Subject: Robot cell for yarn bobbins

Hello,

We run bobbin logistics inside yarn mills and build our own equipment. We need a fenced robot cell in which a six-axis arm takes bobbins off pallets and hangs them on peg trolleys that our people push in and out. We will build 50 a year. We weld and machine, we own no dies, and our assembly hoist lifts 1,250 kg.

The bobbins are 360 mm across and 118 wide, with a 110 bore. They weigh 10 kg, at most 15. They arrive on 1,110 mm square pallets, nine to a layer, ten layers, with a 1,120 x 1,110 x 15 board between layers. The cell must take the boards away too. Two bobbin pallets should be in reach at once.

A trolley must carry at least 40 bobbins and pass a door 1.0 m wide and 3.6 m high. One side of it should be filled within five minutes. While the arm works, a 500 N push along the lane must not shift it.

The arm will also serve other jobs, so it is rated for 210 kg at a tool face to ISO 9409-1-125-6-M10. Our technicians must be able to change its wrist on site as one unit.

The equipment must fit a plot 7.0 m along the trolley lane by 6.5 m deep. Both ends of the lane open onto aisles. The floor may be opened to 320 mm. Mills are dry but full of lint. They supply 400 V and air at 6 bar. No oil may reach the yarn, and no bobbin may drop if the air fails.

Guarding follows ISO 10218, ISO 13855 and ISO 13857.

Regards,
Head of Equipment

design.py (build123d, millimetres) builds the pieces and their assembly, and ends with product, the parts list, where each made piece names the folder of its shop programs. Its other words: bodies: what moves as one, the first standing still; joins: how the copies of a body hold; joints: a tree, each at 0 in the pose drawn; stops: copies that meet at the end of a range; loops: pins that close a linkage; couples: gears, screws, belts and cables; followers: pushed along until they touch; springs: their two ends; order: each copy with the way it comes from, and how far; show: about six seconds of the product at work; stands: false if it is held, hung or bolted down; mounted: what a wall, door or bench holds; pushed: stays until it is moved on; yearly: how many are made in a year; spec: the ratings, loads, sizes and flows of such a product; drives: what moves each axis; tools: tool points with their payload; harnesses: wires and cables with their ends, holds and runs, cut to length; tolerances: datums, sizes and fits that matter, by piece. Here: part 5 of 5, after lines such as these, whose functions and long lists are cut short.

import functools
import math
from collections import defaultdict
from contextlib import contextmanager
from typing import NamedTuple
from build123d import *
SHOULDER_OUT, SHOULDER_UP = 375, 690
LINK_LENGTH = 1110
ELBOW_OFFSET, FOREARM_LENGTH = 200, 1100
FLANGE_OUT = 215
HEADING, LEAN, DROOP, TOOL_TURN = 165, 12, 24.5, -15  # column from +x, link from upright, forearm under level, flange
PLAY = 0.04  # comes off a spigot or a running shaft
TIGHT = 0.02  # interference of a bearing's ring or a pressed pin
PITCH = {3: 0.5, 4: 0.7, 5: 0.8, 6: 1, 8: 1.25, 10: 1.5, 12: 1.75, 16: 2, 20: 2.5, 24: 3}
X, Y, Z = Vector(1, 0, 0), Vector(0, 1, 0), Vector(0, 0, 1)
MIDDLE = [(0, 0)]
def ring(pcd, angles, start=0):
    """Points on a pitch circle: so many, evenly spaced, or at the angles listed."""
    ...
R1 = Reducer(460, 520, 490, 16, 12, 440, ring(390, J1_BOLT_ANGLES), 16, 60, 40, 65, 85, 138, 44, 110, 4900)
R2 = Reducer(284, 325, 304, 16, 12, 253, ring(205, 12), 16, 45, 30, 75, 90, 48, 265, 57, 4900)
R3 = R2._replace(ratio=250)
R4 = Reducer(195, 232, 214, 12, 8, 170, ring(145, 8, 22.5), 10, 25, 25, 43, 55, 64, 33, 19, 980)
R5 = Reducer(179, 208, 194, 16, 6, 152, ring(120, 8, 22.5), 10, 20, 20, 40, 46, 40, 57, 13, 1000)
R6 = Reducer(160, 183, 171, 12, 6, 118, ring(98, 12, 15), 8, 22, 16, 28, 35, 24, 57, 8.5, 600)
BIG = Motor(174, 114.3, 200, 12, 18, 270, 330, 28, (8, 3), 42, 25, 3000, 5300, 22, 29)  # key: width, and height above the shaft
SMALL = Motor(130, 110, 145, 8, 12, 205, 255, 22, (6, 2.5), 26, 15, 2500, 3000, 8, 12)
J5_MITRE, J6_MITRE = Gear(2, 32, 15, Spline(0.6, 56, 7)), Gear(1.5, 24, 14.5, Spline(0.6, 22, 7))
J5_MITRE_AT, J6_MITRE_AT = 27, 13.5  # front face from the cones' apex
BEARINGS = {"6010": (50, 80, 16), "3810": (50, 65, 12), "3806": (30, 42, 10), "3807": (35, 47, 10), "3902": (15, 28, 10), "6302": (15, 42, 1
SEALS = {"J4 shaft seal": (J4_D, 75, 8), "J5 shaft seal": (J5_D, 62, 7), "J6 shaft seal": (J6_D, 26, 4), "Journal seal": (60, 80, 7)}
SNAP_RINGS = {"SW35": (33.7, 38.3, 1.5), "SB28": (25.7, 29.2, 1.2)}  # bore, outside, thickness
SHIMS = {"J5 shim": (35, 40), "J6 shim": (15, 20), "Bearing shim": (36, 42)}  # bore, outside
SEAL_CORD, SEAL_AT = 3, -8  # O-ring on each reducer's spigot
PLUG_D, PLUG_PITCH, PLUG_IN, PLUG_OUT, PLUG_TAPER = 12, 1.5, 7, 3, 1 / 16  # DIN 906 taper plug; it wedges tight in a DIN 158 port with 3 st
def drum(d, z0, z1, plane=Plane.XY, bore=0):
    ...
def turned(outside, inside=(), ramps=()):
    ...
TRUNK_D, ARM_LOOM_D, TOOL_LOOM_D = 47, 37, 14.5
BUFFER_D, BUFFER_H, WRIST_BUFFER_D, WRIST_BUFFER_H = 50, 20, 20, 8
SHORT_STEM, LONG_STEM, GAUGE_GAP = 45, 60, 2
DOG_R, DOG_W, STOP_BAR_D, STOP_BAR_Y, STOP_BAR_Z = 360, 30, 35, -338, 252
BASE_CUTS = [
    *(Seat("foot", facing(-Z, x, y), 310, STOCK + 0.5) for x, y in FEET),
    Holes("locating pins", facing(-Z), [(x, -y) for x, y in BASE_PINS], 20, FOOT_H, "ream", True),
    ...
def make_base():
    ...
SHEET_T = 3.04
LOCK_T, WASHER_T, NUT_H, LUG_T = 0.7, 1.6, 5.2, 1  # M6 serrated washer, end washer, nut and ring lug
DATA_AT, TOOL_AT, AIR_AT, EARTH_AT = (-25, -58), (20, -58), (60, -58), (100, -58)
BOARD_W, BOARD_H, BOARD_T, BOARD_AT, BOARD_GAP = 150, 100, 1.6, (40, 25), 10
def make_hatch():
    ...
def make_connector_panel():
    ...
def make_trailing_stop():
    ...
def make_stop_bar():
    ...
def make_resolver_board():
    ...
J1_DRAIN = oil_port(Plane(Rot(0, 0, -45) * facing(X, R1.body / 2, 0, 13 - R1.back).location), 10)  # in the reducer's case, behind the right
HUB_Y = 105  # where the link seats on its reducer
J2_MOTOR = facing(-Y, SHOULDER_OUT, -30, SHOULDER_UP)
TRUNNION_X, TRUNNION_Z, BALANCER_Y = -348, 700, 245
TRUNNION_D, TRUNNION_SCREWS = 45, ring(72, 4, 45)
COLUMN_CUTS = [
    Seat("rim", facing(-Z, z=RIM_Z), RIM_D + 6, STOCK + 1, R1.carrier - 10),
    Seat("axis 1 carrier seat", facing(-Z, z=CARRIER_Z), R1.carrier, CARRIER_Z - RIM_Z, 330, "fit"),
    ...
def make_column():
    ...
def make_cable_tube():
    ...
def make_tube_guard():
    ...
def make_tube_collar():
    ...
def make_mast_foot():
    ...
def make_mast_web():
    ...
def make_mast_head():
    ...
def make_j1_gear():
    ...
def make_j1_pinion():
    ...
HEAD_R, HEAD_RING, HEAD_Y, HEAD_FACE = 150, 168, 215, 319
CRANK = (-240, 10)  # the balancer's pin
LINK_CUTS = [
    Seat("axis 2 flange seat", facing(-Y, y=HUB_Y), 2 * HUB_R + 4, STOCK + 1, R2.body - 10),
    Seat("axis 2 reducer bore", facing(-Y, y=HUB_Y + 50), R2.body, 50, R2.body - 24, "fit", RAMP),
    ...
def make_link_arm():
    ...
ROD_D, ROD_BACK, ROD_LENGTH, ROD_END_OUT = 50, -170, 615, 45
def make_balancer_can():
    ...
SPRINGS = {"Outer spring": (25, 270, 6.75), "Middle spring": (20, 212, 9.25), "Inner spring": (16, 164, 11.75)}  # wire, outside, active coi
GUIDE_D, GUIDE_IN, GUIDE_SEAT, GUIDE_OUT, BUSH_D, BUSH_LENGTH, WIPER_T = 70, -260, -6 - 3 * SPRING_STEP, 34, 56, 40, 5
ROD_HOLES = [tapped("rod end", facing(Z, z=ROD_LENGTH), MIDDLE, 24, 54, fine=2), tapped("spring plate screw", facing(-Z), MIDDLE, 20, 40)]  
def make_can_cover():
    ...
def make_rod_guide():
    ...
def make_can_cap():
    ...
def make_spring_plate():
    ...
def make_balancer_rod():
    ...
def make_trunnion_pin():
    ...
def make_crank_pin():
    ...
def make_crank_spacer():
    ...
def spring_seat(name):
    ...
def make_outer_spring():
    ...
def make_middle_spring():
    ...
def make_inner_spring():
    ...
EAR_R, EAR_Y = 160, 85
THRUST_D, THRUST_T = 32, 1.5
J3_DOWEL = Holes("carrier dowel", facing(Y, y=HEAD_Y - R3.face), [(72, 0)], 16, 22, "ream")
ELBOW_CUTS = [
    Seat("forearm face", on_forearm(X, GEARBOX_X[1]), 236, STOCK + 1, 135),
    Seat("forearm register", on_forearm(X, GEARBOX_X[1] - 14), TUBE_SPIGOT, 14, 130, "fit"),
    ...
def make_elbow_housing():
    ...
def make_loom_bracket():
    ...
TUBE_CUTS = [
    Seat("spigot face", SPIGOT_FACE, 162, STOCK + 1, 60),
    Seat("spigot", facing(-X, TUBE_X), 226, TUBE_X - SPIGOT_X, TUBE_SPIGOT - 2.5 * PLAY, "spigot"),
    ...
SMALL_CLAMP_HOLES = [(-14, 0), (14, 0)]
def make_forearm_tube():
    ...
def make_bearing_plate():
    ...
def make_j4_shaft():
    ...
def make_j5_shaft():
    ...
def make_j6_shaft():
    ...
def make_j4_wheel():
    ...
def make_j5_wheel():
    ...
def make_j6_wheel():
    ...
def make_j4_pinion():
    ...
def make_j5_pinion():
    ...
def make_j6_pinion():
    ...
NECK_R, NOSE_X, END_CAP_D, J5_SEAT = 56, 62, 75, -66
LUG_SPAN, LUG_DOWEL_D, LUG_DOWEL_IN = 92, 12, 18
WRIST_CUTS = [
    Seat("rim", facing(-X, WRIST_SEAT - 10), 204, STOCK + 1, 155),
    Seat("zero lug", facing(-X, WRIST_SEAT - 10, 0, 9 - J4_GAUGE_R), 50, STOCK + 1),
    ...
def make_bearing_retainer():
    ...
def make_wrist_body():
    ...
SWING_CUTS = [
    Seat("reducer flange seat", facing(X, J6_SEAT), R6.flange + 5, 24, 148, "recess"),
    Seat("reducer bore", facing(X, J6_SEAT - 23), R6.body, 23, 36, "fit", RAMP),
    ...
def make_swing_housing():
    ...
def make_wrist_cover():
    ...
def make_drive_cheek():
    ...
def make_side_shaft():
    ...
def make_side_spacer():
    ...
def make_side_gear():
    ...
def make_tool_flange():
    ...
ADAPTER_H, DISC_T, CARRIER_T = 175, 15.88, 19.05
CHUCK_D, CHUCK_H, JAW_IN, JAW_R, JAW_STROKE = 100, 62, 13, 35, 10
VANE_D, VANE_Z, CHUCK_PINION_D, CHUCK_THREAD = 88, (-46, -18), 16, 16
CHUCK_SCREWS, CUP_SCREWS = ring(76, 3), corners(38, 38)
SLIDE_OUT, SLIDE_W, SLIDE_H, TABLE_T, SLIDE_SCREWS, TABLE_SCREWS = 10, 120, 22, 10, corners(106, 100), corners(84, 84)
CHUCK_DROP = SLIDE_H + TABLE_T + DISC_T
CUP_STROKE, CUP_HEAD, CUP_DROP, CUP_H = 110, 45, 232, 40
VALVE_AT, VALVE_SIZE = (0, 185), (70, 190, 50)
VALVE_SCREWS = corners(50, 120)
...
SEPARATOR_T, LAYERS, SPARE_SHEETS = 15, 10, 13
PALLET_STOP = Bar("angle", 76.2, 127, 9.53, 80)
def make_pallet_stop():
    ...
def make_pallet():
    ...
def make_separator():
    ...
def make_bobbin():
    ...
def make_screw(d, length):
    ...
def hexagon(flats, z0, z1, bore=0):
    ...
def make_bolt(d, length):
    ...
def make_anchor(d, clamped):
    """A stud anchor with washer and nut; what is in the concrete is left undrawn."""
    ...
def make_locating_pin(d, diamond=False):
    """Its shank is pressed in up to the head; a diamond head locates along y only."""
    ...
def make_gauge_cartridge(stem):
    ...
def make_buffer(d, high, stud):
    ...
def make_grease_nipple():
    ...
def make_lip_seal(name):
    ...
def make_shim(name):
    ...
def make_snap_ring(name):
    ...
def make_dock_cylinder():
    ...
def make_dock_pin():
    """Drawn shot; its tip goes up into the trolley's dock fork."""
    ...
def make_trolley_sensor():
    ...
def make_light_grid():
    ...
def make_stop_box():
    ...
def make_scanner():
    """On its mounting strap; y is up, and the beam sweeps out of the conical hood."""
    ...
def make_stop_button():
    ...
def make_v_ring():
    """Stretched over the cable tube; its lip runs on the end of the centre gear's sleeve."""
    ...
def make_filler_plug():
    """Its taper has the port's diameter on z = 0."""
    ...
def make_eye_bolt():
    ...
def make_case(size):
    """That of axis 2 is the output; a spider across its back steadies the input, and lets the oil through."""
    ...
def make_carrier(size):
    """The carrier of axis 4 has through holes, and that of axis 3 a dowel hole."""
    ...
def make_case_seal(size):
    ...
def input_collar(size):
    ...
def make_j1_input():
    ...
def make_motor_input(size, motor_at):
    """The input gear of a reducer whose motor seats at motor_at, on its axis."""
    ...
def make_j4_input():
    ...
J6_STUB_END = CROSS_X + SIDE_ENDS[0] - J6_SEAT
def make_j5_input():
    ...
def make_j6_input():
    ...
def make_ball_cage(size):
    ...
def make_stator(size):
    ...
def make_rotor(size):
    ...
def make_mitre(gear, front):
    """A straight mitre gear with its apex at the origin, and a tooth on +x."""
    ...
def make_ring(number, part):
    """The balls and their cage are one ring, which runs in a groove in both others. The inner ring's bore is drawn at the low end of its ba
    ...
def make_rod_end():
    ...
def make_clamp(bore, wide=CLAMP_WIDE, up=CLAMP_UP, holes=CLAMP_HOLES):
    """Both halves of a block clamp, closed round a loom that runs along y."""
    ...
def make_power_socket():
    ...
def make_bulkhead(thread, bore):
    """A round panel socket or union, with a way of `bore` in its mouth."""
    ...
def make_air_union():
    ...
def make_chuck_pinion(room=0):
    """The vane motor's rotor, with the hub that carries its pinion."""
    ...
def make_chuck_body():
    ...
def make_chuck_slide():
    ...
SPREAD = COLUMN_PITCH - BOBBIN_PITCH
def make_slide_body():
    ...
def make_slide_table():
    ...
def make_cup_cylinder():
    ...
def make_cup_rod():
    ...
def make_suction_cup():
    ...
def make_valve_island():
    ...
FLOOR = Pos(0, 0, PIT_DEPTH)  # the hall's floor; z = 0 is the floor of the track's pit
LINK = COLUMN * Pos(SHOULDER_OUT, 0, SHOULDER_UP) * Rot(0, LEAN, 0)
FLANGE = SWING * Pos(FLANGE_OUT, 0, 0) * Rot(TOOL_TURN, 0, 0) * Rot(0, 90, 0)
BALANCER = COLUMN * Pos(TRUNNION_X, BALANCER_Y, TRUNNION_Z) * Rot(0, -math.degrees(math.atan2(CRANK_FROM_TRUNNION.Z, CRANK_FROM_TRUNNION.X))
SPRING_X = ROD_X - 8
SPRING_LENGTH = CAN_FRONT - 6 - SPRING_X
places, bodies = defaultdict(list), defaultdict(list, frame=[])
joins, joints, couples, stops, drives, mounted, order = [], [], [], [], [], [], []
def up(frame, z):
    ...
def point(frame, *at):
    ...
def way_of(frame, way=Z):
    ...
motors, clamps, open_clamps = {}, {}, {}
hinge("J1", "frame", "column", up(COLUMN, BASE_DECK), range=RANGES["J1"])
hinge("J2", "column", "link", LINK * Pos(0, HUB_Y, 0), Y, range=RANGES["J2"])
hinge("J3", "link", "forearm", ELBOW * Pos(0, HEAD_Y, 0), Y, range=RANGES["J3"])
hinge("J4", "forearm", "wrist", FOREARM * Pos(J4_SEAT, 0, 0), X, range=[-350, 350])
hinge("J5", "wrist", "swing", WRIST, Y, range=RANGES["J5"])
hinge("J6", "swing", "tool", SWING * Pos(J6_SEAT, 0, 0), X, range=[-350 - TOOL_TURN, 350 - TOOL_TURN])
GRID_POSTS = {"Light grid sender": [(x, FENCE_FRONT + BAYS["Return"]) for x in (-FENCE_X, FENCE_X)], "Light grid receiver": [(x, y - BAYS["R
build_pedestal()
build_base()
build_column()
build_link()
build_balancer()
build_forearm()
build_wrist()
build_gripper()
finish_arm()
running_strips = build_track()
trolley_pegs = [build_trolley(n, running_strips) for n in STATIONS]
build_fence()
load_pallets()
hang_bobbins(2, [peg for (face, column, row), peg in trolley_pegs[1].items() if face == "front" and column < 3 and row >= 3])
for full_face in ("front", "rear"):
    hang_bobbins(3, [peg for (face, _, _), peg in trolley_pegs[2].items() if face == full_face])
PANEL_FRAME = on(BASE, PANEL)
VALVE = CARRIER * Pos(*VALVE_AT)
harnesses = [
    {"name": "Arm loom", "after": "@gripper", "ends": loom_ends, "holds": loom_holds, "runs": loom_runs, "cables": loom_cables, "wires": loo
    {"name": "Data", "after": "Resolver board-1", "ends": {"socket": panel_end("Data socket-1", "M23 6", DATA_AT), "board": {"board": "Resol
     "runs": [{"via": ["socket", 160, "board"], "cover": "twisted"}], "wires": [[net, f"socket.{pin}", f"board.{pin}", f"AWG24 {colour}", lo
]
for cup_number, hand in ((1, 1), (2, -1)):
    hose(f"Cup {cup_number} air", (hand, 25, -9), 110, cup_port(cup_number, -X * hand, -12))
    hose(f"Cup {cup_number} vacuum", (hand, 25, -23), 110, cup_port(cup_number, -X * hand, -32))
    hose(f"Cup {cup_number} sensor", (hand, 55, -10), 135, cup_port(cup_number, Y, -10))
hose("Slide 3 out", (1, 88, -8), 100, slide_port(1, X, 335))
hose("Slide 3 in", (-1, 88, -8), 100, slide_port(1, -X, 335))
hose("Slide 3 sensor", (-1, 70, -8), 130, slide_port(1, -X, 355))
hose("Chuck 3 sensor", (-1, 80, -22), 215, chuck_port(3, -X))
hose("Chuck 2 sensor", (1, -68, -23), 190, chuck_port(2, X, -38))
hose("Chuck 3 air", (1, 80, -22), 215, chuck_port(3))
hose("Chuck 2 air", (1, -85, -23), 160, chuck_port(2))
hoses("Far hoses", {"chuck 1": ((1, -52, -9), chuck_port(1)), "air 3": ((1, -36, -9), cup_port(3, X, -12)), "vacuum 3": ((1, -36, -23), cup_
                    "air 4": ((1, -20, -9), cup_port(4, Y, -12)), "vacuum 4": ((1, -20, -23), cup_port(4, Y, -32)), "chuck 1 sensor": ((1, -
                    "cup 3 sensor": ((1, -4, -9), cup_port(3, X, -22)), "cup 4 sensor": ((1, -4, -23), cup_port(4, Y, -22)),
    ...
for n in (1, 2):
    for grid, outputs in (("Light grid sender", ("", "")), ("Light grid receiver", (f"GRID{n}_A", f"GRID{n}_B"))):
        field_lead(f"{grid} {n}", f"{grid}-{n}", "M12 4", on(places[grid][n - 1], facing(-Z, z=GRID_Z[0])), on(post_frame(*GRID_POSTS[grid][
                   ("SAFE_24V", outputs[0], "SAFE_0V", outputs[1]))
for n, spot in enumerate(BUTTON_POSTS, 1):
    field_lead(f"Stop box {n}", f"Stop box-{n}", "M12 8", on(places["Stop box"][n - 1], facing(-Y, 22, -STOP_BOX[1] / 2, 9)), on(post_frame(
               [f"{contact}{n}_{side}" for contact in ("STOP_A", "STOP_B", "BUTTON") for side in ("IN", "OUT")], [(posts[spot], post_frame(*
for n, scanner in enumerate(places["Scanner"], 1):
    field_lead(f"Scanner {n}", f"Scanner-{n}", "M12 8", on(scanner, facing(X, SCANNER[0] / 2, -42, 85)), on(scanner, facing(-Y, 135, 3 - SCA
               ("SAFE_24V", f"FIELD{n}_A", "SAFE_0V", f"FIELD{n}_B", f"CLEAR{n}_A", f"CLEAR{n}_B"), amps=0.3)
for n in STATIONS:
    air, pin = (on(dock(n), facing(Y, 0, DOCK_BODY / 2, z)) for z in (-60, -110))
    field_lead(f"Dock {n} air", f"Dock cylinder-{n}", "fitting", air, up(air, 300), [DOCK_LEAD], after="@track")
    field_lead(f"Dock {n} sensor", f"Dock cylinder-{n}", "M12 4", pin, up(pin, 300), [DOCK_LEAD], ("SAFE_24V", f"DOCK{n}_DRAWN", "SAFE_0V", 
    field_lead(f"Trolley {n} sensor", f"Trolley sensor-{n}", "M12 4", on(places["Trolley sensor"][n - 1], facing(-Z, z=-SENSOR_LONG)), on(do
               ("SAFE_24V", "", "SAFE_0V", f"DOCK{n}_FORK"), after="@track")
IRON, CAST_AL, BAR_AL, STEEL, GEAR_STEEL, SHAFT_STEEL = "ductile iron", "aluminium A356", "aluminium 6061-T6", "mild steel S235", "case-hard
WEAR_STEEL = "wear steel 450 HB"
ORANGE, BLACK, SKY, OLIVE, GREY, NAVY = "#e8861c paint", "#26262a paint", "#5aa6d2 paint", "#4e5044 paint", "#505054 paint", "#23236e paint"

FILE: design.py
MADE = [
    (IRON, BLACK, ["Base"]),
    (IRON, ORANGE, ["Column", "Wrist body", "Swing housing"]),
    (CAST_AL, ORANGE, ["Link arm", "Elbow housing", "Forearm tube", "Balancer can", "Wrist cover"]),
    (BAR_AL, ORANGE, ["Can cover"]),
    (BAR_AL, "aluminium", ["Carrier plate", "Chuck plate", "Chuck spacer"]),
    (STEEL, ORANGE, ["Can cap", "Drive cheek"]),
    (STEEL, BLACK, ["Connector panel", "Mast foot", "Mast web", "Mast head", "Loom bracket", "Peg", "Foot plate"]),
    (STEEL, "zinc steel", ["Cable tube", "Tube collar", "Adapter disc", "Adapter neck", "Adapter foot", "Adapter rib", "Adapter lug"]),
    (STEEL, "blackened steel", ["Bearing retainer", "Bearing plate", "Rod guide"]),
    ("steel C45", "blackened steel", ["Spring plate", "Crank spacer", "Side spacer", "Jaw finger", "Trailing stop"]),
    (SHAFT_STEEL, "blackened steel", ["Tool flange", "Stop bar"]),
    (SHAFT_STEEL, ORANGE, ["Trunnion pin", "Crank pin"]),
    (SHAFT_STEEL, "steel", ["Balancer rod", "J4 shaft", "J5 shaft", "J6 shaft", "Side shaft"]),
    (GEAR_STEEL, "steel", ["J1 gear", "J1 pinion", "J4 wheel", "J5 wheel", "J6 wheel", "J4 pinion", "J5 pinion", "J6 pinion", "Side gear"]),
    ("spring steel", "blackened steel", list(SPRINGS)),
    ("FR4", "green", ["Resolver board"]),
    (STEEL, SKY, ["Floor plate", "Top plate", "Pedestal post", "Long beam", "Short beam", "Long sill", "Short sill", "Gusset"]),
    (STEEL, OLIVE, ["Fence post", "Button post", "Scanner post", "Post foot", "Stile", *(f"{kind} rail" for kind in BAYS)]),
    (STEEL, GREY, ["Hatch", "Deck side", "Deck end", "Deck bearer", "Deck spine", "Ballast plate", "Upright", "Top rail", "Guide block", "Castor pad", "Corner plate"]),
    (WEAR_STEEL, GREY, ["Dock fork"]),
    (STEEL, "#74726a paint", ["Deck sheet", "End sheet", "Bumper pad"]),
    ("stainless steel 304", "stainless steel", ["Half hoop"]),
    (STEEL, NAVY, ["Track rail", "Middle rail", "Sleeper", "Track leg", "Leg plate", "Track lug", "Side guide", "Dock frame", "Dock plate", "Pallet stop"]),
    (STEEL, "#a2a8c8 paint", ["Track guide", "Guide entry"]),
    (STEEL, "#45428f paint", ["Tread", "Short tread", "Plain tread"]),
    (STEEL, "steel", ["Running strip"]),
    (STEEL, "#b8b8b4 paint", ["Apron", *(f"{row} {side} apron" for row in APRON_Y for side in ("left", "right"))]),
]
pieces = {name: {"folder": name.lower().replace(" ", "_"), "material": material, "finish": finish} for material, finish, names in MADE for name in names}
pieces["Rear guide"] = {**pieces["Side guide"], "finish": "#8a4a1c paint"}


def threads(d, points, z0, z1, male=False, pitch=None):
    return [{"male": male, "d": d, "pitch": pitch or PITCH[d], "from": [x, y, z0], "to": [x, y, z1]} for x, y in points]


def buy(piece, name, grams, finish="steel", material="steel", **more):
    pieces[piece] = {"bought": name, "grams": round(grams, 1), "finish": finish, "material": material, **more}


REDUCERS = {"J1": R1, "J2": R2, "J3": R3, "J4": R4, "J5": R5, "J6": R6}
for axis_name, unit in REDUCERS.items():
    seals = "closed underside, lip seals on both sides of the carrier and on the input sleeve" if unit is R1 else "lip seal"  # axis 1's oil stands above the dry base
    title = f"cycloidal reducer {unit.ratio}:1, {unit.rated} N m, with angular-contact main bearings and {seals}"
    drain = [{**threads(PLUG_D, MIDDLE, 0, 0, pitch=PLUG_PITCH)[0], "from": point(J1_DRAIN.plane.location, 0, 0, -J1_DRAIN.sink[1]), "to": point(J1_DRAIN.plane.location, 0, 0, -J1_DRAIN.way)}]
    buy(f"{axis_name} reducer case", title, (240 if unit is R1 else 380) * unit.kg, "blackened steel" if unit is R1 else ORANGE, threads=drain * (unit is R1))
    buy(f"{axis_name} reducer carrier", title, (720 if unit is R1 else 580) * unit.kg, threads=threads(unit.out_screw, unit.out_points, unit.face, unit.face - 2.2 * unit.out_screw) * (unit is not R4))
    buy(f"{axis_name} reducer input", title, (21 if unit is R6 else 40) * unit.kg, threads=threads(6, MIDDLE, J6_STUB_END, J6_STUB_END + 12) * (unit is R6))
    buy(f"{axis_name} O-ring", f"O-ring NBR {unit.body - 5} x {SEAL_CORD}", unit.body / 36, "black rubber", "rubber NBR")
buy("J6 reducer cage", title, 20)
for kind_name, unit in (("Main", BIG), ("Wrist", SMALL)):
    title = (f"AC servomotor 400 V {unit.torque * unit.rpm / 9550:.1f} kW, {unit.amps} A, {unit.torque} N m at {unit.rpm} rpm, {unit.top_rpm} rpm at most, "
             f"with resolver, thermistor, shaft seal and holding brake {1.4 * unit.torque:.0f} N m")
    buy(f"{kind_name} motor stator", title, 770 * unit.kg, BLACK)
    buy(f"{kind_name} motor rotor", title, 230 * unit.kg)
    buy(f"{kind_name} motor ball cage", title, 3 * unit.shaft)
for number, (bore_d, outside_d, width) in BEARINGS.items():
    for part_name, share in (("inner", 0.0014), ("cage", 0.001), ("outer", 0.0018)):
        buy(f"Bearing {number} {part_name}", f"{'double-row ' * number.startswith('3')}ball bearing {number}{' C3' * (number == '6010')}, {bore_d} x {outside_d} x {width}", share * width * (outside_d ** 2 - bore_d ** 2))
for seal, (bore_d, outside_d, width) in SEALS.items():
    buy(seal, f"radial lip seal NBR {bore_d} x {outside_d} x {width}", 0.0016 * width * (outside_d ** 2 - bore_d ** 2), "black rubber", "rubber NBR")
for number, (bore_d, outside_d, width) in SNAP_RINGS.items():
    buy(f"Snap ring {number}", f"snap ring circlip {number}", 0.0058 * width * (outside_d ** 2 - bore_d ** 2), "blackened steel", "spring steel", flexible=True)
for kind_name, rail in RAILS.items():
    buy(f"{kind_name} mesh", f"welded wire mesh {MESH_PITCH} x {MESH_PITCH} x {MESH_WIRE}, {rail.length + FRAME_W:.0f} wide", 2.25 * rail.length, OLIVE, STEEL)
pieces.update({name: {"bought": "ISO4762 " + name.split()[1].strip(","), "finish": "blackened steel"} for name in places if name.startswith("Screw ")})
pieces.update({name: {"bought": standard} for name, standard in (("Base bolt", "ISO4017 M24x60"), ("Rod bolt", "ISO4017 M20x60"),
                                                                 ("Nut M4", "ISO4032 M4"), ("Earth screw", "ISO4762 M6x20"), ("Earth nut", "ISO4032 M6"),
                                                                 ("Base earth screw", "ISO4762 M6x12"))})
buy("Hardened washer M16", "hardened washer 17 x 30 x 3, 300 HV", 11)
buy("Hardened washer M10", "hardened washer 10.5 x 20 x 2, 300 HV", 3.6)
buy("End washer", "hardened washer 6.4 x 18 x 1.6", 2.8)
buy("Wide washer M4", "washer 4.3 x 12 x 1", 0.8)
buy("Serrated washer", "serrated lock washer DIN 6798 A 6.4", 0.4, "zinc steel")
buy("Carrier dowel", "diamond locating pin, head 16, shank 12", 31)
buy("Floor anchor", "bonded concrete anchor 20 with washer and nut", 200, "zinc steel")
buy("Stop anchor", "bonded concrete anchor 12 with washer and nut", 40, "zinc steel")
buy("Post anchor", "bonded concrete anchor 10 with washer and nut", 22, "zinc steel")
buy("Base pin", "round locating pin, head 20, shank 16", 85)
buy("Base diamond pin", "diamond locating pin, head 20, shank 16", 65)
buy("Tool diamond pin", "diamond locating pin, head 10, shank 8", 8)
for kind_name, stem in (("Short", SHORT_STEM), ("Long", LONG_STEM)):
    buy(f"{kind_name} gauge cartridge", f"gauge cartridge M8, stem {stem}, with cap and a sprung pin of 6 travel", 12 + stem / 6, threads=threads(8, MIDDLE, 0, -8, True))
buy("Buffer", f"rubber-metal stop buffer {BUFFER_D} x {BUFFER_H}, steel stud M10", 75, "black rubber", "rubber NBR", threads=threads(10, MIDDLE, 0, -18, True))
buy("Wrist buffer", f"rubber-metal stop buffer {WRIST_BUFFER_D} x {WRIST_BUFFER_H}, steel stud M6", 9, "black rubber", "rubber NBR", threads=threads(6, MIDDLE, 0, -10.8, True))
buy("Ring buffer", f"rubber ring buffer 36 x 63 x {BUFFER_H}", 50, "black rubber", "rubber NBR")
buy("Grease nipple", "grease nipple DIN 71412 A, M8 x 1", 5, "zinc steel", threads=threads(8, MIDDLE, 0, -5.5, True, 1))
buy("Tube guard", "ribbed edge protection bushing for 101.6 tube", 25, "black plastic", "PA6")
DOCK = f"pneumatic locking cylinder, bore 50, guided hardened pin {DOCK_PIN_D}, stroke {DOCK_STROKE}, 6 bar, shot by its spring of 400 N, with position sensor"
buy("Dock cylinder", DOCK, 1800, "aluminium", BAR_AL, threads=threads(8, DOCK_SCREWS, 0, -16))
buy("Dock pin", DOCK, 750)
buy("Trolley sensor", "full-metal inductive proximity sensor M30 x 1.5, range 20, 24 V, M12 plug", 190, "stainless steel", "stainless steel 304", threads=threads(SENSOR_D, MIDDLE, 0, -SENSOR_LONG, True, 1.5))
buy("Sensor nut", "locknut M30 x 1.5", 16, "stainless steel", "stainless steel 304", threads=threads(SENSOR_D, MIDDLE, 0, SENSOR_NUT_T, pitch=1.5))
for grid in GRID_POSTS:
    buy(grid, f"safety {grid.lower()}, type 4, four beams at 400, 24 V 3 W", 2200, GREY, BAR_AL)
buy("Scanner", "safety laser scanner sensor, type 3, 275 degrees, two protective fields to 9 m, 24 V 7 W, with mounting strap", 1400, "#d8b820 paint", "aluminium A380")
BUTTONS = "emergency stop box 24 V: latching mushroom button with key release and two break contacts, and a push button"
buy("Stop box", BUTTONS, 240, "#d8b820 plastic", "PC")
buy("Stop button", BUTTONS, 30, "#c0281e plastic", "PC")
for axis_name, unit, grams in (("J5", J5_MITRE, 130), ("J6", J6_MITRE, 45)):
    buy(f"{axis_name} mitre gear", f"case-hardened ground mitre gear, module {unit.module}, {unit.teeth} teeth, with splined bore {unit.key.tip} x {unit.key.teeth}", grams)
# Bushes, caps and plugs that are pressed in are drawn at their fitted size
buy("Rod bush", "self-lubricating bronze plain bush with graphite plugs 50 x 56 x 40", 170, "bronze", "phosphor bronze")
buy("Rod wiper", "cased rod wiper NBR 50 x 56 x 5", 8, "black rubber", "rubber NBR")
buy("Trunnion bush", "bronze plain bush with grease grooves 45 x 50 x 25", 80, "bronze", "phosphor bronze")
buy("Rod end", "rod end with PTFE-lined spherical plain bearing, bore 25, M24 x 2", 600, threads=threads(24, MIDDLE, -33, -94, True, ROD_HOLES[0].pitch))
buy("Rod end nut", "thin locknut M24 x 2", 60, threads=threads(24, MIDDLE, 0, 12, pitch=ROD_HOLES[0].pitch))
buy("Keeper washer", "washer 10.5 x 36 x 3", 22, "zinc steel")
buy("Eye bolt", "eye bolt DIN 580 M8", 60, "blackened steel", threads=threads(8, MIDDLE, 0, -13, True))
for plug_name, kind_name in (("Filler plug", "socket"), ("Drain plug", "magnetic oil drain")):
    buy(plug_name, f"{kind_name} plug DIN 906, M12 x 1.5 taper, with thread sealant", 7, "zinc steel", threads=threads(PLUG_D, MIDDLE, 0, -PLUG_IN, True, PLUG_PITCH))
for shim_name, (bore_d, outside_d) in SHIMS.items():
    buy(shim_name, f"precision shim washer {bore_d} x {outside_d}, picked from 0.7 to 1.3 thick", 0.006 * (outside_d ** 2 - bore_d ** 2))
buy("Thrust washer", "PTFE-lined bronze thrust washer 18 x 32 x 1.5", 6, "bronze", "phosphor bronze")
buy("Cheek dowel", f"hardened dowel pin with air flat and puller thread, ISO 8735, {LUG_DOWEL_D} m6 x {2 * LUG_DOWEL_IN}", 30)
buy("V-ring", "V-ring seal V-100A", 12, "black rubber", "rubber NBR")
buy("Finger sleeve", f"nitrile grip sleeve {FINGER_D} x {SLEEVE_D} x {SLEEVE_LENGTH}", 14, "black rubber", "rubber NBR")
buy("Rivet nut", "knurled blind rivet nut M6, flush head", 4, "zinc steel", threads=threads(6, MIDDLE, 0, -15))
buy("End cap", "gearbox end cap seal 75 x 10", 40, "black rubber", "rubber NBR")
buy("Trunk clamp", f"two-part block cable clamp, {TRUNK_D} mm", 110, "black plastic", "PP")
buy("Arm loom clamp", f"two-part block cable clamp, {ARM_LOOM_D} mm", 120, "black plastic", "PP")
buy("Tool loom clamp", f"two-part block cable clamp, {TOOL_LOOM_D} mm", 25, "black plastic", "PP")
buy("Power socket", "heavy-duty modular bulkhead connector, size 24B, 12 contacts 40 A and 24 of 16 A, 500 V, with leading earth", 480, "aluminium", "aluminium A380")
buy("Data socket", "M23 panel socket, 6 pins", 60, "nickel", "brass C360", threads=threads(20, MIDDLE, 0, -14, True, 1.5))
buy("Tool socket", "M12 panel socket, 4 pins", 25, "nickel", "brass C360", threads=threads(16, MIDDLE, 0, -14, True, 1.5))
buy("Air union", "push-in bulkhead union for 8 mm hose", 30, "nickel", "brass C360", threads=threads(16, MIDDLE, 0, -14, True, 1.5))
buy("Locknut M20", "locknut M20 x 1.5", 8, "nickel", "brass C360", threads=threads(20, MIDDLE, 0, 4, pitch=1.5))
buy("Locknut M16", "locknut M16 x 1.5", 6, "nickel", "brass C360", threads=threads(16, MIDDLE, 0, 4, pitch=1.5))
buy("Board spacer", "hexagon spacer M3 x 10, tapped through", 2, "brass", "brass C360", threads=threads(3, MIDDLE, 0, BOARD_GAP))
CHUCK = "pneumatic rack and pinion three-jaw gripper, size 100, 6 bar, spring-held, with vane motor and position sensor"
buy("Chuck pinion", CHUCK, 400)
buy("Chuck body", CHUCK, 950, "aluminium", BAR_AL, threads=threads(8, CHUCK_SCREWS, 0, -CHUCK_THREAD))
buy("Chuck slide", CHUCK, 100, "blackened steel", threads=threads(8, [(JAW_R, 0)], -CHUCK_H - 8, -CHUCK_H + 8))
SLIDE = f"pneumatic slide unit on two ball rails with four blocks, for 50 kg and 150 N m, twin cylinder, bore 16, stroke {SPREAD} between shock absorbers, 6 bar, with position sensor"
buy("Slide body", SLIDE, 1150, "aluminium", BAR_AL, threads=threads(6, around([(0, SLIDE_OUT)], SLIDE_SCREWS), 0, -16))
buy("Slide table", SLIDE, 1050, threads=threads(6, TABLE_SCREWS, -SLIDE_H - TABLE_T, -SLIDE_H))
CYLINDER = "pneumatic cylinder, bore 25, stroke 110, 6 bar, spring return, hollow rod for vacuum, with position sensor"
buy("Cup cylinder", CYLINDER, 520, "aluminium", BAR_AL, threads=threads(5, CUP_SCREWS, 0, -14))
buy("Cup rod", CYLINDER, 180, threads=threads(10, MIDDLE, CUP_H - CUP_DROP, CUP_H - CUP_DROP - 10, True))
buy("Suction cup", "bellows suction cup 68, NBR, M10", 45, "black rubber", "rubber NBR", threads=threads(10, MIDDLE, CUP_H, CUP_H - 12))
buy("Valve island", "valve island 24 V 8 W, IO-Link, with check valves and vacuum ejector", 950, "dark grey plastic", "PA6-GF30", threads=threads(5, VALVE_SCREWS, 0, -14))
FIXED, SWIVEL = (f"{kind} plate castor for 600 kg, ball-bearing wheel {WHEEL_D} with polyurethane tyre" for kind in ("fixed", "swivel"))
buy("Castor fork", FIXED, 1400, "zinc steel", STEEL)
buy("Castor wheel", FIXED, 3600, GREY, STEEL)
buy("Swivel plate", SWIVEL, 700, "zinc steel", STEEL)
buy("Swivel fork", SWIVEL, 1400, "zinc steel", STEEL)
buy("Swivel wheel", SWIVEL, 3600, GREY, STEEL)
buy("Levelling foot", "levelling foot 90, M16 x 80", 520, "blackened steel", threads=threads(16, MIDDLE, 20, 100, True))
buy("Post cap", "ribbed tube plug 50.8 square", 12, "black plastic", "HDPE")
buy("Pallet", "wooden pallet 1110 x 1110", 28000, "walnut", "pine", prop=True)
buy("Separator", "honeycomb board separator 1120 x 1110 x 15", 1500, "#4f4a38 paint", "card", prop=True)
buy("Bobbin", "yarn bobbin 360 x 118 on a 110 core", 10000, "#53546c plastic", "PA6", prop=True)


def copies(piece, shape):
    return [frame * shape for frame in places[piece]]


if __name__ == "__main__":
    assembly = Compound(children=[
        *copies("Floor plate", make_floor_plate()),  # Floor plate
        *copies("Pedestal post", make_pedestal_post()),  # Pedestal post
        *copies("Long sill", make_long_sill()),  # Long sill
        *copies("Gusset", make_gusset()),  # Gusset
        *copies("Short sill", make_short_sill()),  # Short sill
        *copies("Long beam", make_long_beam()),  # Long beam
        *copies("Short beam", make_short_beam()),  # Short beam
        *copies("Top plate", make_top_plate()),  # Top plate
        *copies("Floor anchor", make_anchor(20, SLAB_T)),  # Floor anchor
        *copies("Base pin", make_locating_pin(20)),  # Base pin
        *copies("Base diamond pin", make_locating_pin(20, diamond=True)),  # Base diamond pin
        *copies("Base", make_base()),  # Base
        *copies("Base bolt", make_bolt(24, 60)),  # Base bolt
        *copies("J1 reducer case", make_case(R1)),  # J1 reducer case
        *copies("J1 reducer carrier", make_carrier(R1)),  # J1 reducer carrier
        *copies("J1 reducer input", make_j1_input()),  # J1 reducer input
        *copies("J1 O-ring", make_case_seal(R1)),  # J1 O-ring
        *copies("Drain plug", make_filler_plug()),  # Drain plug
        *copies("Screw M12x60", make_screw(12, 60)),  # Screw M12x60
        *copies("J1 gear", make_j1_gear()),  # J1 gear
        *copies("Column", make_column()),  # Column
        *copies("Screw M16x120", make_screw(16, 120)),  # Screw M16x120
        *copies("Cable tube", make_cable_tube()),  # Cable tube
        *copies("Tube collar", make_tube_collar()),  # Tube collar
        *copies("Tube guard", make_tube_guard()),  # Tube guard
        *copies("V-ring", make_v_ring()),  # V-ring
        *copies("Screw M6x12, thread lock", make_screw(6, 12)),  # Screw M6x12, thread lock
        *copies("Filler plug", make_filler_plug()),  # Filler plug
        *copies("Mast foot", make_mast_foot()),  # Mast foot
        *copies("Mast web", make_mast_web()),  # Mast web
        *copies("Mast head", make_mast_head()),  # Mast head
        *copies("Screw M8x16, thread lock", make_screw(8, 16)),  # Screw M8x16, thread lock
        *copies("Trunk clamp", make_clamp(TRUNK_D)),  # Trunk clamp
        *copies("Arm loom clamp", make_clamp(ARM_LOOM_D)),  # Arm loom clamp
        *copies("Main motor stator", make_stator(BIG)),  # Main motor stator
        *copies("Main motor rotor", make_rotor(BIG)),  # Main motor rotor
        *copies("Main motor ball cage", make_ball_cage(BIG)),  # Main motor ball cage
        *copies("J1 pinion", make_j1_pinion()),  # J1 pinion
        *copies("Screw M12x35, thread lock", make_screw(12, 35)),  # Screw M12x35, thread lock
        *copies("Link arm", make_link_arm()),  # Link arm
        *copies("J2 reducer case", make_case(R2)),  # J2 reducer case
        *copies("J2 reducer carrier", make_carrier(R2)),  # J2 reducer carrier
        *copies("J2 reducer input", make_motor_input(R2, HUB_Y - J2_MOTOR.origin.Y)),  # J2 reducer input
        *copies("J2 O-ring", make_case_seal(R2)),  # J2 O-ring
        *copies("Screw M12x50", make_screw(12, 50)),  # Screw M12x50
        *copies("J3 reducer case", make_case(R3)),  # J3 reducer case
        *copies("J3 reducer carrier", make_carrier(R3)),  # J3 reducer carrier
        *copies("J3 reducer input", make_motor_input(R3, HEAD_Y - EAR_Y)),  # J3 reducer input
        *copies("J3 O-ring", make_case_seal(R3)),  # J3 O-ring
        *copies("Carrier dowel", make_locating_pin(J3_DOWEL.d, diamond=True)),  # Carrier dowel
        *copies("Screw M16x55, thread lock", make_screw(16, 55)),  # Screw M16x55, thread lock
        *copies("Elbow housing", make_elbow_housing()),  # Elbow housing
        *copies("Hardened washer M16", drum(30, 0, 3, bore=17)),  # Hardened washer M16
        *copies("Screw M16x50, thread lock", make_screw(16, 50)),  # Screw M16x50, thread lock
        *copies("Loom bracket", make_loom_bracket()),  # Loom bracket
        *copies("Screw M8x20, thread lock", make_screw(8, 20)),  # Screw M8x20, thread lock
        *copies("Balancer can", make_balancer_can()),  # Balancer can
        *copies("Trunnion bush", drum(50, 0, 25, bore=TRUNNION_D + PLAY)),  # Trunnion bush
        *copies("Balancer rod", make_balancer_rod()),  # Balancer rod
        *copies("Spring plate", make_spring_plate()),  # Spring plate
        *copies("Rod bolt", make_bolt(20, 60)),  # Rod bolt
        *copies("Outer spring", make_outer_spring()),  # Outer spring
        *copies("Middle spring", make_middle_spring()),  # Middle spring
        *copies("Inner spring", make_inner_spring()),  # Inner spring
        *copies("Can cover", make_can_cover()),  # Can cover
        *copies("Rod guide", make_rod_guide()),  # Rod guide
        *copies("Rod bush", drum(BUSH_D, 0, BUSH_LENGTH, bore=ROD_D + 2 * PLAY)),  # Rod bush
        *copies("Rod wiper", drum(BUSH_D, 0, WIPER_T, bore=ROD_D + 2 * PLAY)),  # Rod wiper
        *copies("Screw M10x30, thread lock", make_screw(10, 30)),  # Screw M10x30, thread lock
        *copies("Rod end", make_rod_end()),  # Rod end
        *copies("Rod end nut", hexagon(36, 0, 12, 24)),  # Rod end nut
        *copies("Eye bolt", make_eye_bolt()),  # Eye bolt
        *copies("Trunnion pin", make_trunnion_pin()),  # Trunnion pin
        *copies("Grease nipple", make_grease_nipple()),  # Grease nipple
        *copies("Crank spacer", make_crank_spacer()),  # Crank spacer
        *copies("Crank pin", make_crank_pin()),  # Crank pin
        *copies("Keeper washer", drum(36, 0, 3, bore=10.5)),  # Keeper washer
        *copies("Screw M10x20, thread lock", make_screw(10, 20)),  # Screw M10x20, thread lock
        *copies("Can cap", make_can_cap()),  # Can cap
        *copies("Screw M6x16, thread lock", make_screw(6, 16)),  # Screw M6x16, thread lock
        *copies("Forearm tube", make_forearm_tube()),  # Forearm tube
        *copies("J4 shaft seal", make_lip_seal("J4 shaft seal")),  # J4 shaft seal
        *copies("J4 shaft", make_j4_shaft()),  # J4 shaft
        *copies("Bearing 6010 inner", make_ring("6010", "inner")),  # Bearing 6010 inner
        *copies("Bearing 6010 outer", make_ring("6010", "outer")),  # Bearing 6010 outer
        *copies("Bearing 6010 cage", make_ring("6010", "cage")),  # Bearing 6010 cage
        *copies("Bearing plate", make_bearing_plate()),  # Bearing plate
        *copies("Screw M6x20, thread lock", make_screw(6, 20)),  # Screw M6x20, thread lock
        *copies("Thrust washer", drum(THRUST_D - 0.2, 0, THRUST_T, bore=18)),  # Thrust washer
        *copies("J4 wheel", make_j4_wheel()),  # J4 wheel
        *copies("Bearing 3810 inner", make_ring("3810", "inner")),  # Bearing 3810 inner
        *copies("Bearing 3810 outer", make_ring("3810", "outer")),  # Bearing 3810 outer
        *copies("Bearing 3810 cage", make_ring("3810", "cage")),  # Bearing 3810 cage
        *copies("J5 wheel", make_j5_wheel()),  # J5 wheel
        *copies("Bearing 3806 inner", make_ring("3806", "inner")),  # Bearing 3806 inner
        *copies("Bearing 3806 outer", make_ring("3806", "outer")),  # Bearing 3806 outer
        *copies("Bearing 3806 cage", make_ring("3806", "cage")),  # Bearing 3806 cage
        *copies("J6 wheel", make_j6_wheel()),  # J6 wheel
        *copies("Hardened washer M10", drum(20, 0, 2, bore=10.5)),  # Hardened washer M10
        *copies("Screw M10x40, thread lock", make_screw(10, 40)),  # Screw M10x40, thread lock
        *copies("Wrist motor stator", make_stator(SMALL)),  # Wrist motor stator
        *copies("Wrist motor rotor", make_rotor(SMALL)),  # Wrist motor rotor
        *copies("Wrist motor ball cage", make_ball_cage(SMALL)),  # Wrist motor ball cage
        *copies("J4 pinion", make_j4_pinion()),  # J4 pinion
        *copies("Screw M8x25, thread lock", make_screw(8, 25)),  # Screw M8x25, thread lock
        *copies("J5 pinion", make_j5_pinion()),  # J5 pinion
        *copies("J6 pinion", make_j6_pinion()),  # J6 pinion
        *copies("Tool loom clamp", make_clamp(TOOL_LOOM_D, 42, 12, SMALL_CLAMP_HOLES)),  # Tool loom clamp
        *copies("Wrist body", make_wrist_body()),  # Wrist body
        *copies("J5 shaft", make_j5_shaft()),  # J5 shaft
        *copies("Bearing 3807 inner", make_ring("3807", "inner")),  # Bearing 3807 inner
        *copies("Bearing 3807 outer", make_ring("3807", "outer")),  # Bearing 3807 outer
        *copies("Bearing 3807 cage", make_ring("3807", "cage")),  # Bearing 3807 cage
        *copies("Wide washer M4", drum(12, 0, 1, bore=4.3)),  # Wide washer M4
        *copies("Screw M4x10, thread lock", make_screw(4, 10)),  # Screw M4x10, thread lock
        *copies("J6 shaft", make_j6_shaft()),  # J6 shaft
        *copies("Bearing 3902 inner", make_ring("3902", "inner")),  # Bearing 3902 inner
        *copies("Bearing 3902 outer", make_ring("3902", "outer")),  # Bearing 3902 outer
        *copies("Bearing 3902 cage", make_ring("3902", "cage")),  # Bearing 3902 cage
        *copies("Snap ring SB28", make_snap_ring("SB28")),  # Snap ring SB28
        *copies("J5 shim", make_shim("J5 shim")),  # J5 shim
        *copies("J6 shim", make_shim("J6 shim")),  # J6 shim
        *copies("Bearing shim", make_shim("Bearing shim")),  # Bearing shim
        *copies("Side spacer", make_side_spacer()),  # Side spacer
        *copies("J5 mitre gear", make_mitre(J5_MITRE, J5_MITRE_AT)),  # J5 mitre gear
        *copies("Snap ring SW35", make_snap_ring("SW35")),  # Snap ring SW35
        *copies("J6 mitre gear", make_mitre(J6_MITRE, J6_MITRE_AT)),  # J6 mitre gear
        *copies("End washer", drum(18, 0, WASHER_T, bore=6.4)),  # End washer
        *copies("End cap", turned([(END_CAP_D, 0, 10)])),  # End cap
        *copies("J5 shaft seal", make_lip_seal("J5 shaft seal")),  # J5 shaft seal
        *copies("J6 shaft seal", make_lip_seal("J6 shaft seal")),  # J6 shaft seal
        *copies("J5 reducer case", make_case(R5)),  # J5 reducer case
        *copies("J5 reducer carrier", make_carrier(R5)),  # J5 reducer carrier
        *copies("J5 reducer input", make_j5_input()),  # J5 reducer input
        *copies("J5 O-ring", make_case_seal(R5)),  # J5 O-ring
        *copies("Screw M6x30", make_screw(6, 30)),  # Screw M6x30
        *copies("Side shaft", make_side_shaft()),  # Side shaft
        *copies("Bearing 6302 inner", make_ring("6302", "inner")),  # Bearing 6302 inner
        *copies("Bearing 6302 outer", make_ring("6302", "outer")),  # Bearing 6302 outer
        *copies("Bearing 6302 cage", make_ring("6302", "cage")),  # Bearing 6302 cage
        *copies("Swing housing", make_swing_housing()),  # Swing housing
        *copies("Journal seal", make_lip_seal("Journal seal")),  # Journal seal
        *copies("Bearing 6912 inner", make_ring("6912", "inner")),  # Bearing 6912 inner
        *copies("Bearing 6912 outer", make_ring("6912", "outer")),  # Bearing 6912 outer
        *copies("Bearing 6912 cage", make_ring("6912", "cage")),  # Bearing 6912 cage
        *copies("Bearing retainer", make_bearing_retainer()),  # Bearing retainer
        *copies("Side gear", make_side_gear()),  # Side gear
        *copies("Wrist cover", make_wrist_cover()),  # Wrist cover
        *copies("Screw M5x16, thread lock", make_screw(5, 16)),  # Screw M5x16, thread lock
        *copies("Drive cheek", make_drive_cheek()),  # Drive cheek
        *copies("Cheek dowel", turned([(LUG_DOWEL_D + TIGHT, -LUG_DOWEL_IN, LUG_DOWEL_IN)])),  # Cheek dowel
        *copies("Screw M10x25, thread lock", make_screw(10, 25)),  # Screw M10x25, thread lock
        *copies("J6 reducer case", make_case(R6)),  # J6 reducer case
        *copies("J6 reducer carrier", make_carrier(R6)),  # J6 reducer carrier
        *copies("J6 reducer input", make_j6_input()),  # J6 reducer input
        *copies("J6 reducer cage", input_collar(R6)),  # J6 reducer cage
        *copies("J6 O-ring", make_case_seal(R6)),  # J6 O-ring
        *copies("Screw M6x25", make_screw(6, 25)),  # Screw M6x25
        *copies("Tool flange", make_tool_flange()),  # Tool flange
        *copies("J4 reducer case", make_case(R4)),  # J4 reducer case
        *copies("J4 reducer carrier", make_carrier(R4)),  # J4 reducer carrier
        *copies("J4 reducer input", make_j4_input()),  # J4 reducer input
        *copies("J4 O-ring", make_case_seal(R4)),  # J4 O-ring
        *copies("Screw M10x90", make_screw(10, 90)),  # Screw M10x90
        *copies("Screw M8x40", make_screw(8, 40)),  # Screw M8x40
        *copies("Adapter foot", make_adapter_foot()),  # Adapter foot
        *copies("Adapter neck", make_adapter_neck()),  # Adapter neck
        *copies("Adapter rib", make_adapter_rib()),  # Adapter rib
        *copies("Adapter lug", make_adapter_lug()),  # Adapter lug
        *copies("Adapter disc", make_adapter_disc()),  # Adapter disc
        *copies("Tool diamond pin", make_locating_pin(10, diamond=True)),  # Tool diamond pin
        *copies("Carrier plate", make_carrier_plate()),  # Carrier plate
        *copies("Chuck body", make_chuck_body()),  # Chuck body
        *copies("Chuck pinion", make_chuck_pinion()),  # Chuck pinion
        *copies("Chuck slide", make_chuck_slide()),  # Chuck slide
        *copies("Slide body", make_slide_body()),  # Slide body
        *copies("Slide table", make_slide_table()),  # Slide table
        *copies("Chuck plate", make_chuck_plate()),  # Chuck plate
        *copies("Jaw finger", make_jaw_finger()),  # Jaw finger
        *copies("Screw M8x80", make_screw(8, 80)),  # Screw M8x80
        *copies("Finger sleeve", drum(SLEEVE_D, 0, SLEEVE_LENGTH, bore=FINGER_D + PLAY)),  # Finger sleeve
        *copies("Chuck spacer", make_chuck_spacer()),  # Chuck spacer
        *copies("Screw M8x70", make_screw(8, 70)),  # Screw M8x70
        *copies("Cup cylinder", make_cup_cylinder()),  # Cup cylinder
        *copies("Cup rod", make_cup_rod()),  # Cup rod
        *copies("Screw M5x25", make_screw(5, 25)),  # Screw M5x25
        *copies("Suction cup", make_suction_cup()),  # Suction cup
        *copies("Valve island", make_valve_island()),  # Valve island
        *copies("Screw M6x70", make_screw(6, 70)),  # Screw M6x70
        *copies("Screw M6x75", make_screw(6, 75)),  # Screw M6x75
        *copies("Screw M6x35", make_screw(6, 35)),  # Screw M6x35
        *copies("Serrated washer", drum(11, 0, LOCK_T, bore=6.4)),  # Serrated washer
        *copies("Base earth screw", make_screw(6, 12)),  # Base earth screw
        *copies("Connector panel", make_connector_panel()),  # Connector panel
        *copies("Power socket", make_power_socket()),  # Power socket
        *copies("Screw M4x12, thread lock", make_screw(4, 12)),  # Screw M4x12, thread lock
        *copies("Nut M4", hexagon(7, 0, 3.2, 4)),  # Nut M4
        *copies("Data socket", make_bulkhead(20, 15)),  # Data socket
        *copies("Locknut M20", hexagon(24, 0, 4, 20)),  # Locknut M20
        *copies("Tool socket", make_bulkhead(16, 10)),  # Tool socket
        *copies("Locknut M16", hexagon(20, 0, 4, 16)),  # Locknut M16
        *copies("Air union", make_air_union()),  # Air union
        *copies("Earth screw", make_screw(6, 20)),  # Earth screw
        *copies("Earth nut", hexagon(10, 0, NUT_H, 6)),  # Earth nut
        *copies("Board spacer", hexagon(5.5, 0, BOARD_GAP, 3)),  # Board spacer
        *copies("Screw M3x8, thread lock", make_screw(3, 8)),  # Screw M3x8, thread lock
        *copies("Resolver board", make_resolver_board()),  # Resolver board
        *copies("Screw M3x6, thread lock", make_screw(3, 6)),  # Screw M3x6, thread lock
        *copies("Ring buffer", drum(63, 0, BUFFER_H, bore=STOP_BAR_D + 1)),  # Ring buffer
        *copies("Trailing stop", make_trailing_stop()),  # Trailing stop
        *copies("Stop bar", make_stop_bar()),  # Stop bar
        *copies("Buffer", make_buffer(BUFFER_D, BUFFER_H, 10)),  # Buffer
        *copies("Wrist buffer", make_buffer(WRIST_BUFFER_D, WRIST_BUFFER_H, 6)),  # Wrist buffer
        *copies("Short gauge cartridge", make_gauge_cartridge(SHORT_STEM)),  # Short gauge cartridge
        *copies("Long gauge cartridge", make_gauge_cartridge(LONG_STEM)),  # Long gauge cartridge
        *copies("Hatch", make_hatch()),  # Hatch
        *copies("Screw M5x10, thread lock", make_screw(5, 10)),  # Screw M5x10, thread lock
        *copies("Track rail", make_track_rail()),  # Track rail
        *copies("Middle rail", make_middle_rail()),  # Middle rail
        *copies("Sleeper", make_sleeper()),  # Sleeper
        *copies("Track leg", make_track_leg()),  # Track leg
        *copies("Leg plate", make_leg_plate()),  # Leg plate
        *copies("Running strip", make_running_strip()),  # Running strip
        *copies("Track lug", make_track_lug()),  # Track lug
        *copies("Rear guide", make_side_guide()),  # Rear guide
        *copies("Guide entry", make_guide_entry()),  # Guide entry
        *copies("Track guide", make_track_guide()),  # Track guide
        *copies("Short tread", make_short_tread()),  # Short tread
        *copies("Tread", make_tread()),  # Tread
        *copies("Side guide", make_side_guide()),  # Side guide
        *copies("Levelling foot", make_levelling_foot()),  # Levelling foot
        *copies("Plain tread", make_plain_tread()),  # Plain tread
        *copies("Dock frame", make_dock_frame()),  # Dock frame

        *copies("Dock plate", make_dock_plate()),  # Dock plate
        *copies("Trolley sensor", make_trolley_sensor()),  # Trolley sensor
        *copies("Sensor nut", hexagon(36, 0, SENSOR_NUT_T, SENSOR_D)),  # Sensor nut
        *copies("Dock cylinder", make_dock_cylinder()),  # Dock cylinder
        *copies("Dock pin", make_dock_pin()),  # Dock pin
        *copies("Front left apron", make_front_left_apron()),  # Front left apron
        *copies("Apron", make_apron()),  # Apron
        *copies("Front right apron", make_front_right_apron()),  # Front right apron
        *copies("Rear left apron", make_rear_left_apron()),  # Rear left apron
        *copies("Rear right apron", make_rear_right_apron()),  # Rear right apron
        *copies("Deck side", make_deck_side()),  # Deck side
        *copies("Deck end", make_deck_end()),  # Deck end
        *copies("Deck bearer", make_deck_bearer()),  # Deck bearer
        *copies("Deck spine", make_deck_spine()),  # Deck spine
        *copies("Ballast plate", make_ballast_plate()),  # Ballast plate
        *copies("Guide block", make_guide_block()),  # Guide block
        *copies("Dock fork", make_dock_fork()),  # Dock fork
        *copies("Deck sheet", make_deck_sheet()),  # Deck sheet
        *copies("End sheet", make_end_sheet()),  # End sheet
        *copies("Corner plate", make_corner_plate()),  # Corner plate
        *copies("Bumper pad", make_bumper_pad()),  # Bumper pad
        *copies("Upright", make_upright()),  # Upright
        *copies("Foot plate", make_foot_plate()),  # Foot plate
        *copies("Top rail", make_top_rail()),  # Top rail
        *copies("Peg", make_peg()),  # Peg
        *copies("Half hoop", make_half_hoop()),  # Half hoop
        *copies("Castor pad", make_castor_pad()),  # Castor pad
        *copies("Swivel plate", make_swivel_plate()),  # Swivel plate
        *copies("Swivel fork", make_swivel_fork()),  # Swivel fork
        *copies("Swivel wheel", make_castor_wheel()),  # Swivel wheel
        *copies("Screw M10x16, thread lock", make_screw(10, 16)),  # Screw M10x16, thread lock
        *copies("Castor fork", make_castor_fork()),  # Castor fork
        *copies("Castor wheel", make_castor_wheel()),  # Castor wheel
        *copies("Post foot", make_post_foot()),  # Post foot
        *copies("Fence post", make_fence_post()),  # Fence post
        *copies("Post cap", make_post_cap()),  # Post cap
        *copies("Post anchor", make_anchor(10, POST_FOOT.thick)),  # Post anchor
        *copies("Button post", make_button_post()),  # Button post
        *copies("Scanner post", make_scanner_post()),  # Scanner post
        *copies("Rivet nut", drum(RIVET_NUT_D, -15, 0, bore=6)),  # Rivet nut
        *copies("Stile", make_stile()),  # Stile
        *copies("Return rail", make_return_rail()),  # Return rail
        *copies("Return mesh", make_mesh("Return")),  # Return mesh
        *copies("Bay rail", make_bay_rail()),  # Bay rail
        *copies("Bay mesh", make_mesh("Bay")),  # Bay mesh
        *copies("Wide rail", make_wide_rail()),  # Wide rail
        *copies("Wide mesh", make_mesh("Wide")),  # Wide mesh
        *copies("Wing rail", make_wing_rail()),  # Wing rail
        *copies("Wing mesh", make_mesh("Wing")),  # Wing mesh
        *copies("Light grid sender", make_light_grid()),  # Light grid sender
        *copies("Screw M6x50", make_screw(6, 50)),  # Screw M6x50
        *copies("Light grid receiver", make_light_grid()),  # Light grid receiver
        *copies("Stop box", make_stop_box()),  # Stop box
        *copies("Stop button", make_stop_button()),  # Stop button
        *copies("Screw M6x16, nylon patch", make_screw(6, 16)),  # Screw M6x16, nylon patch
        *copies("Scanner", make_scanner()),  # Scanner
        *copies("Pallet stop", make_pallet_stop()),  # Pallet stop
        *copies("Stop anchor", make_anchor(12, PALLET_STOP.wall)),  # Stop anchor
        *copies("Pallet", make_pallet()),  # Pallet
        *copies("Bobbin", make_bobbin()),  # Bobbin
        *copies("Separator", make_separator()),  # Separator
    ])

JAWS = [driven["joint"] for driven in drives if driven["joint"].startswith("jaw")]
CUP_AXES, SLIDES = ([joint["name"] for joint in joints if joint["name"].startswith(kind)] for kind in ("cup", "spread"))


def reach(flange):
    """The six axes, from the pose as drawn, that bring the tool flange to a frame."""
    centre = up(flange, -FLANGE_OUT).position
    out, rise = math.hypot(centre.X, centre.Y) - SHOULDER_OUT, centre.Z - LINK.position.Z
    span, fore = math.hypot(out, rise), math.hypot(FOREARM_LENGTH, ELBOW_OFFSET)
    lean = math.atan2(out, rise) - math.acos((LINK_LENGTH ** 2 + span ** 2 - fore ** 2) / (2 * LINK_LENGTH * span))
    droop = math.atan2(ELBOW_OFFSET, FOREARM_LENGTH) - math.atan2(rise - LINK_LENGTH * math.cos(lean), out - LINK_LENGTH * math.sin(lean))
    heading, lean, droop = (math.degrees(angle) for angle in (math.atan2(centre.Y, centre.X), lean, droop))
    wrist = (Rot(0, 0, heading) * Rot(0, droop, 0)).inverse() * flange
    x, y, z = way_of(wrist)
    roll, bend = math.degrees(math.atan(-y / z)), math.copysign(math.degrees(math.acos(x)), -z)
    _, y, z = way_of((Rot(roll, 0, 0) * Rot(0, bend, 0)).inverse() * wrist, Y)
    angles = heading - HEADING, lean - LEAN, droop - lean - DROOP + LEAN, roll, bend - 90 + DROOP, math.degrees(math.atan2(z, y)) - TOOL_TURN
    return {f"J{k}": round(angle, 2) for k, angle in enumerate(angles, 1)}


def fits(cuts, face, register, placed=(), zone=0.08, shoulders={}):
    """A casting's fits: grade 7 where they are bored, 8 where they are milled round. Those named in `placed` set a mesh or carry a shaft.
    shoulders: the faces that place a bearing along its axis, each with the diameter at which it is gauged."""
    def feature(cut):
        d, size = (cut.d, "H7" if cut.d <= 100 else "H8") if cut.kind == "fit" else (cut.inner, "js8")
        return {"at": point(cut.plane.location, 0, 0, cut.high / 2), "d": d, "size": size, **({"position": zone} if cut.name in placed else {})}

    a, b = (next(cut for cut in cuts if cut.name == name) for name in (face, register))
    r = feature(b)["d"] / 2
    return {"general": "ISO 2768-mK", "datums": [point(a.plane.location, *ring(2 * r + (-6 if a is b and a.kind == "fit" else 6), [7])[0]), point(b.plane.location, r, 0, b.high / 2)],
            "features": [feature(cut) for cut in cuts if cut.kind in ("fit", "spigot")]
            + [{"at": point(cut.plane.location, *ring(shoulders[cut.name], [20])[0]), "place": 0.04} for cut in cuts if cut.name in shoulders]}


# The work: the cups draw back, and the chucks grip a row of bobbins on the right pallet by their cores. The slides spread the row to the pegs' pitch.
# Each peg passes between the two upper fingers until it stands 10 out of its bobbin; the row is set down, and the jaws let go.
JAW_GRIP = (CORE_D - SLEEVE_D) / 2 - JAW_R - 0.2
BOBBIN_FACE = ADAPTER_H + CARRIER_T + CHUCK_DROP + CHUCK_H + 8 + FINGER_LENGTH - SLEEVE_LENGTH  # from the flange
PICK = FLOOR * Pos(PALLET_X, BOBBIN_PALLET_Y, PALLET_H + LAYERS * (BOBBIN_H + SEPARATOR_T) - SEPARATOR_T + BOBBIN_FACE) * Rot(0, 180, 0)
OFFER = FLOOR * Plane((TROLLEY_X - COLUMN_PITCH / 2 + 10, TRACK_Y - TUBE_W / 2 - PEG_LENGTH + 10 - BOBBIN_FACE, FIRST_ROW + 2 * ROW_PITCH - 35), x_dir=-Z, z_dir=Y).location
HUNG = Pos(0, 0, -7) * OFFER
CLEAR_OF_PALLET = reach(up(FLANGE, -350))
SHOW = [({**CLEAR_OF_PALLET, **dict.fromkeys(CUP_AXES, CUP_STROKE)}, 0.4), (reach(FLOOR * Pos(0, 1350, 2200) * Rot(0, 0, 90) * Rot(0, 180, 0)), 0.7), (reach(up(PICK, -250)), 0.7), (reach(PICK), 0.4),
        (dict.fromkeys(JAWS, JAW_GRIP), 0.2), (reach(up(PICK, -350)), 0.4), ({**reach(Pos(400, -300, 900) * OFFER), **dict.fromkeys(SLIDES, SPREAD)}, 0.8), (reach(up(OFFER, -300)), 0.5),
        (reach(up(OFFER, -140)), 0.2), (reach(OFFER), 0.2), (reach(HUNG), 0.1), (dict.fromkeys(JAWS, 0), 0.2), (reach(up(HUNG, -150)), 0.2),
        ({**reach(Pos(0, -350, 1000) * OFFER), **dict.fromkeys(SLIDES, 0)}, 0.5), (CLEAR_OF_PALLET, 0.8), (dict.fromkeys([*motors, *CUP_AXES], 0), 0.4)]
# The controller's bounds: out of reach through every mesh, and over the front and the back fence. The scanners keep people from the sides.
SPACE_LIMIT = {"from_mesh": REACH_THROUGH, "x": [-SIDE_LIMIT, SIDE_LIMIT], "y": [FENCE_FRONT + POST_W / 2 + REACH_OVER, FENCE_BACK - POST_W / 2 - REACH_OVER],
               "low": {"under_z": PIT_DEPTH + OVER_Z, "from_y": LOW_LIMIT}}
product = {
    "name": "Bobbin handling robot cell with a six-axis industrial arm",
    "yearly": 50,
    "pieces": {name: pieces[name] for name in places},
    "bodies": dict(bodies),
    "joins": joins,
    "joints": joints,
    "stops": stops,
    "couples": couples,
    "followers": [{"joint": "trailing stop", "between": ["Trailing stop-1", "Column-1"], "pushed": True}],
    "loops": [{"between": ["rod", "link"], "at": point(LINK, CRANK[0], BALANCER_Y, CRANK[1]), "axis": way_of(LINK, Y)}],
    "springs": [{"copy": f"{name}-1", "from": ["rod", point(BALANCER, SPRING_X + spring_seat(name), 0, 0)], "to": ["can", point(BALANCER, SPRING_X + SPRING_LENGTH - spring_seat(name), 0, 0)]} for name in SPRINGS],
    "drives": drives,
    # The arm is rated for 210 kg at its flange. That includes the gripper and its three bobbins, of up to 15 kg each.
    "tools": [{"on": "Tool flange-1", "at": point(FLANGE), "payload_kg": 210}],
    "harnesses": harnesses,
    "order": order,
    "show": [{"move": move, "seconds": seconds} for move, seconds in SHOW],
    "stands": False,
    "mounted": mounted,
    "tolerances": {"Base": fits(BASE_CUTS, "reducer flange seat", "reducer bore"),
                   "Column": fits(COLUMN_CUTS, "axis 1 carrier seat", "axis 1 carrier seat", ["axis 1 motor pilot"], 0.12),
                   "Link arm": fits(LINK_CUTS, "axis 2 flange seat", "axis 2 reducer bore"),
                   "Elbow housing": fits(ELBOW_CUTS, "forearm face", "forearm register", ["wrist motor pilot"]),
                   "Forearm tube": fits(TUBE_CUTS, "spigot", "spigot", ["bearing seat", "rear seal seat", "front seal seat", "reducer bore"], shoulders={"spigot face": 120, "bearing seat": 78}),
                   "Wrist body": fits(WRIST_CUTS, "reducer flange seat", "reducer bore", ["journal", "side shaft bearings", "axis 5 shaft bearing"],
                                      shoulders={"axis 5 shaft bearing": 45, "side shaft bearings": 40, "journal face": 50}),
                   "Swing housing": fits(SWING_CUTS, "reducer flange seat", "reducer bore", ["support bearing", "side shaft bearings"], shoulders={"side shaft bearings": 40, "retainer seat": 50}),
                   **dict.fromkeys(("Side shaft", "Side spacer", "J5 shaft", "J6 shaft"), {"general": "ISO 2768-fK"}),  # keeps each stack within its shims' range
                   "together": [["Swing housing", "Drive cheek"]]},
    "spec": {"grams": 3850000, "mates": [["Tool flange-1", "PCD 125"]], "space_limit": SPACE_LIMIT,
             "flows": [{"of": "air", "bar": 6, "in": point(PANEL_FRAME, *AIR_AT, SHEET_T + 15), "out": point(VALVE, -VALVE_SIZE[0] / 2 - 3, -55, -22), "bore": 4}]},
}
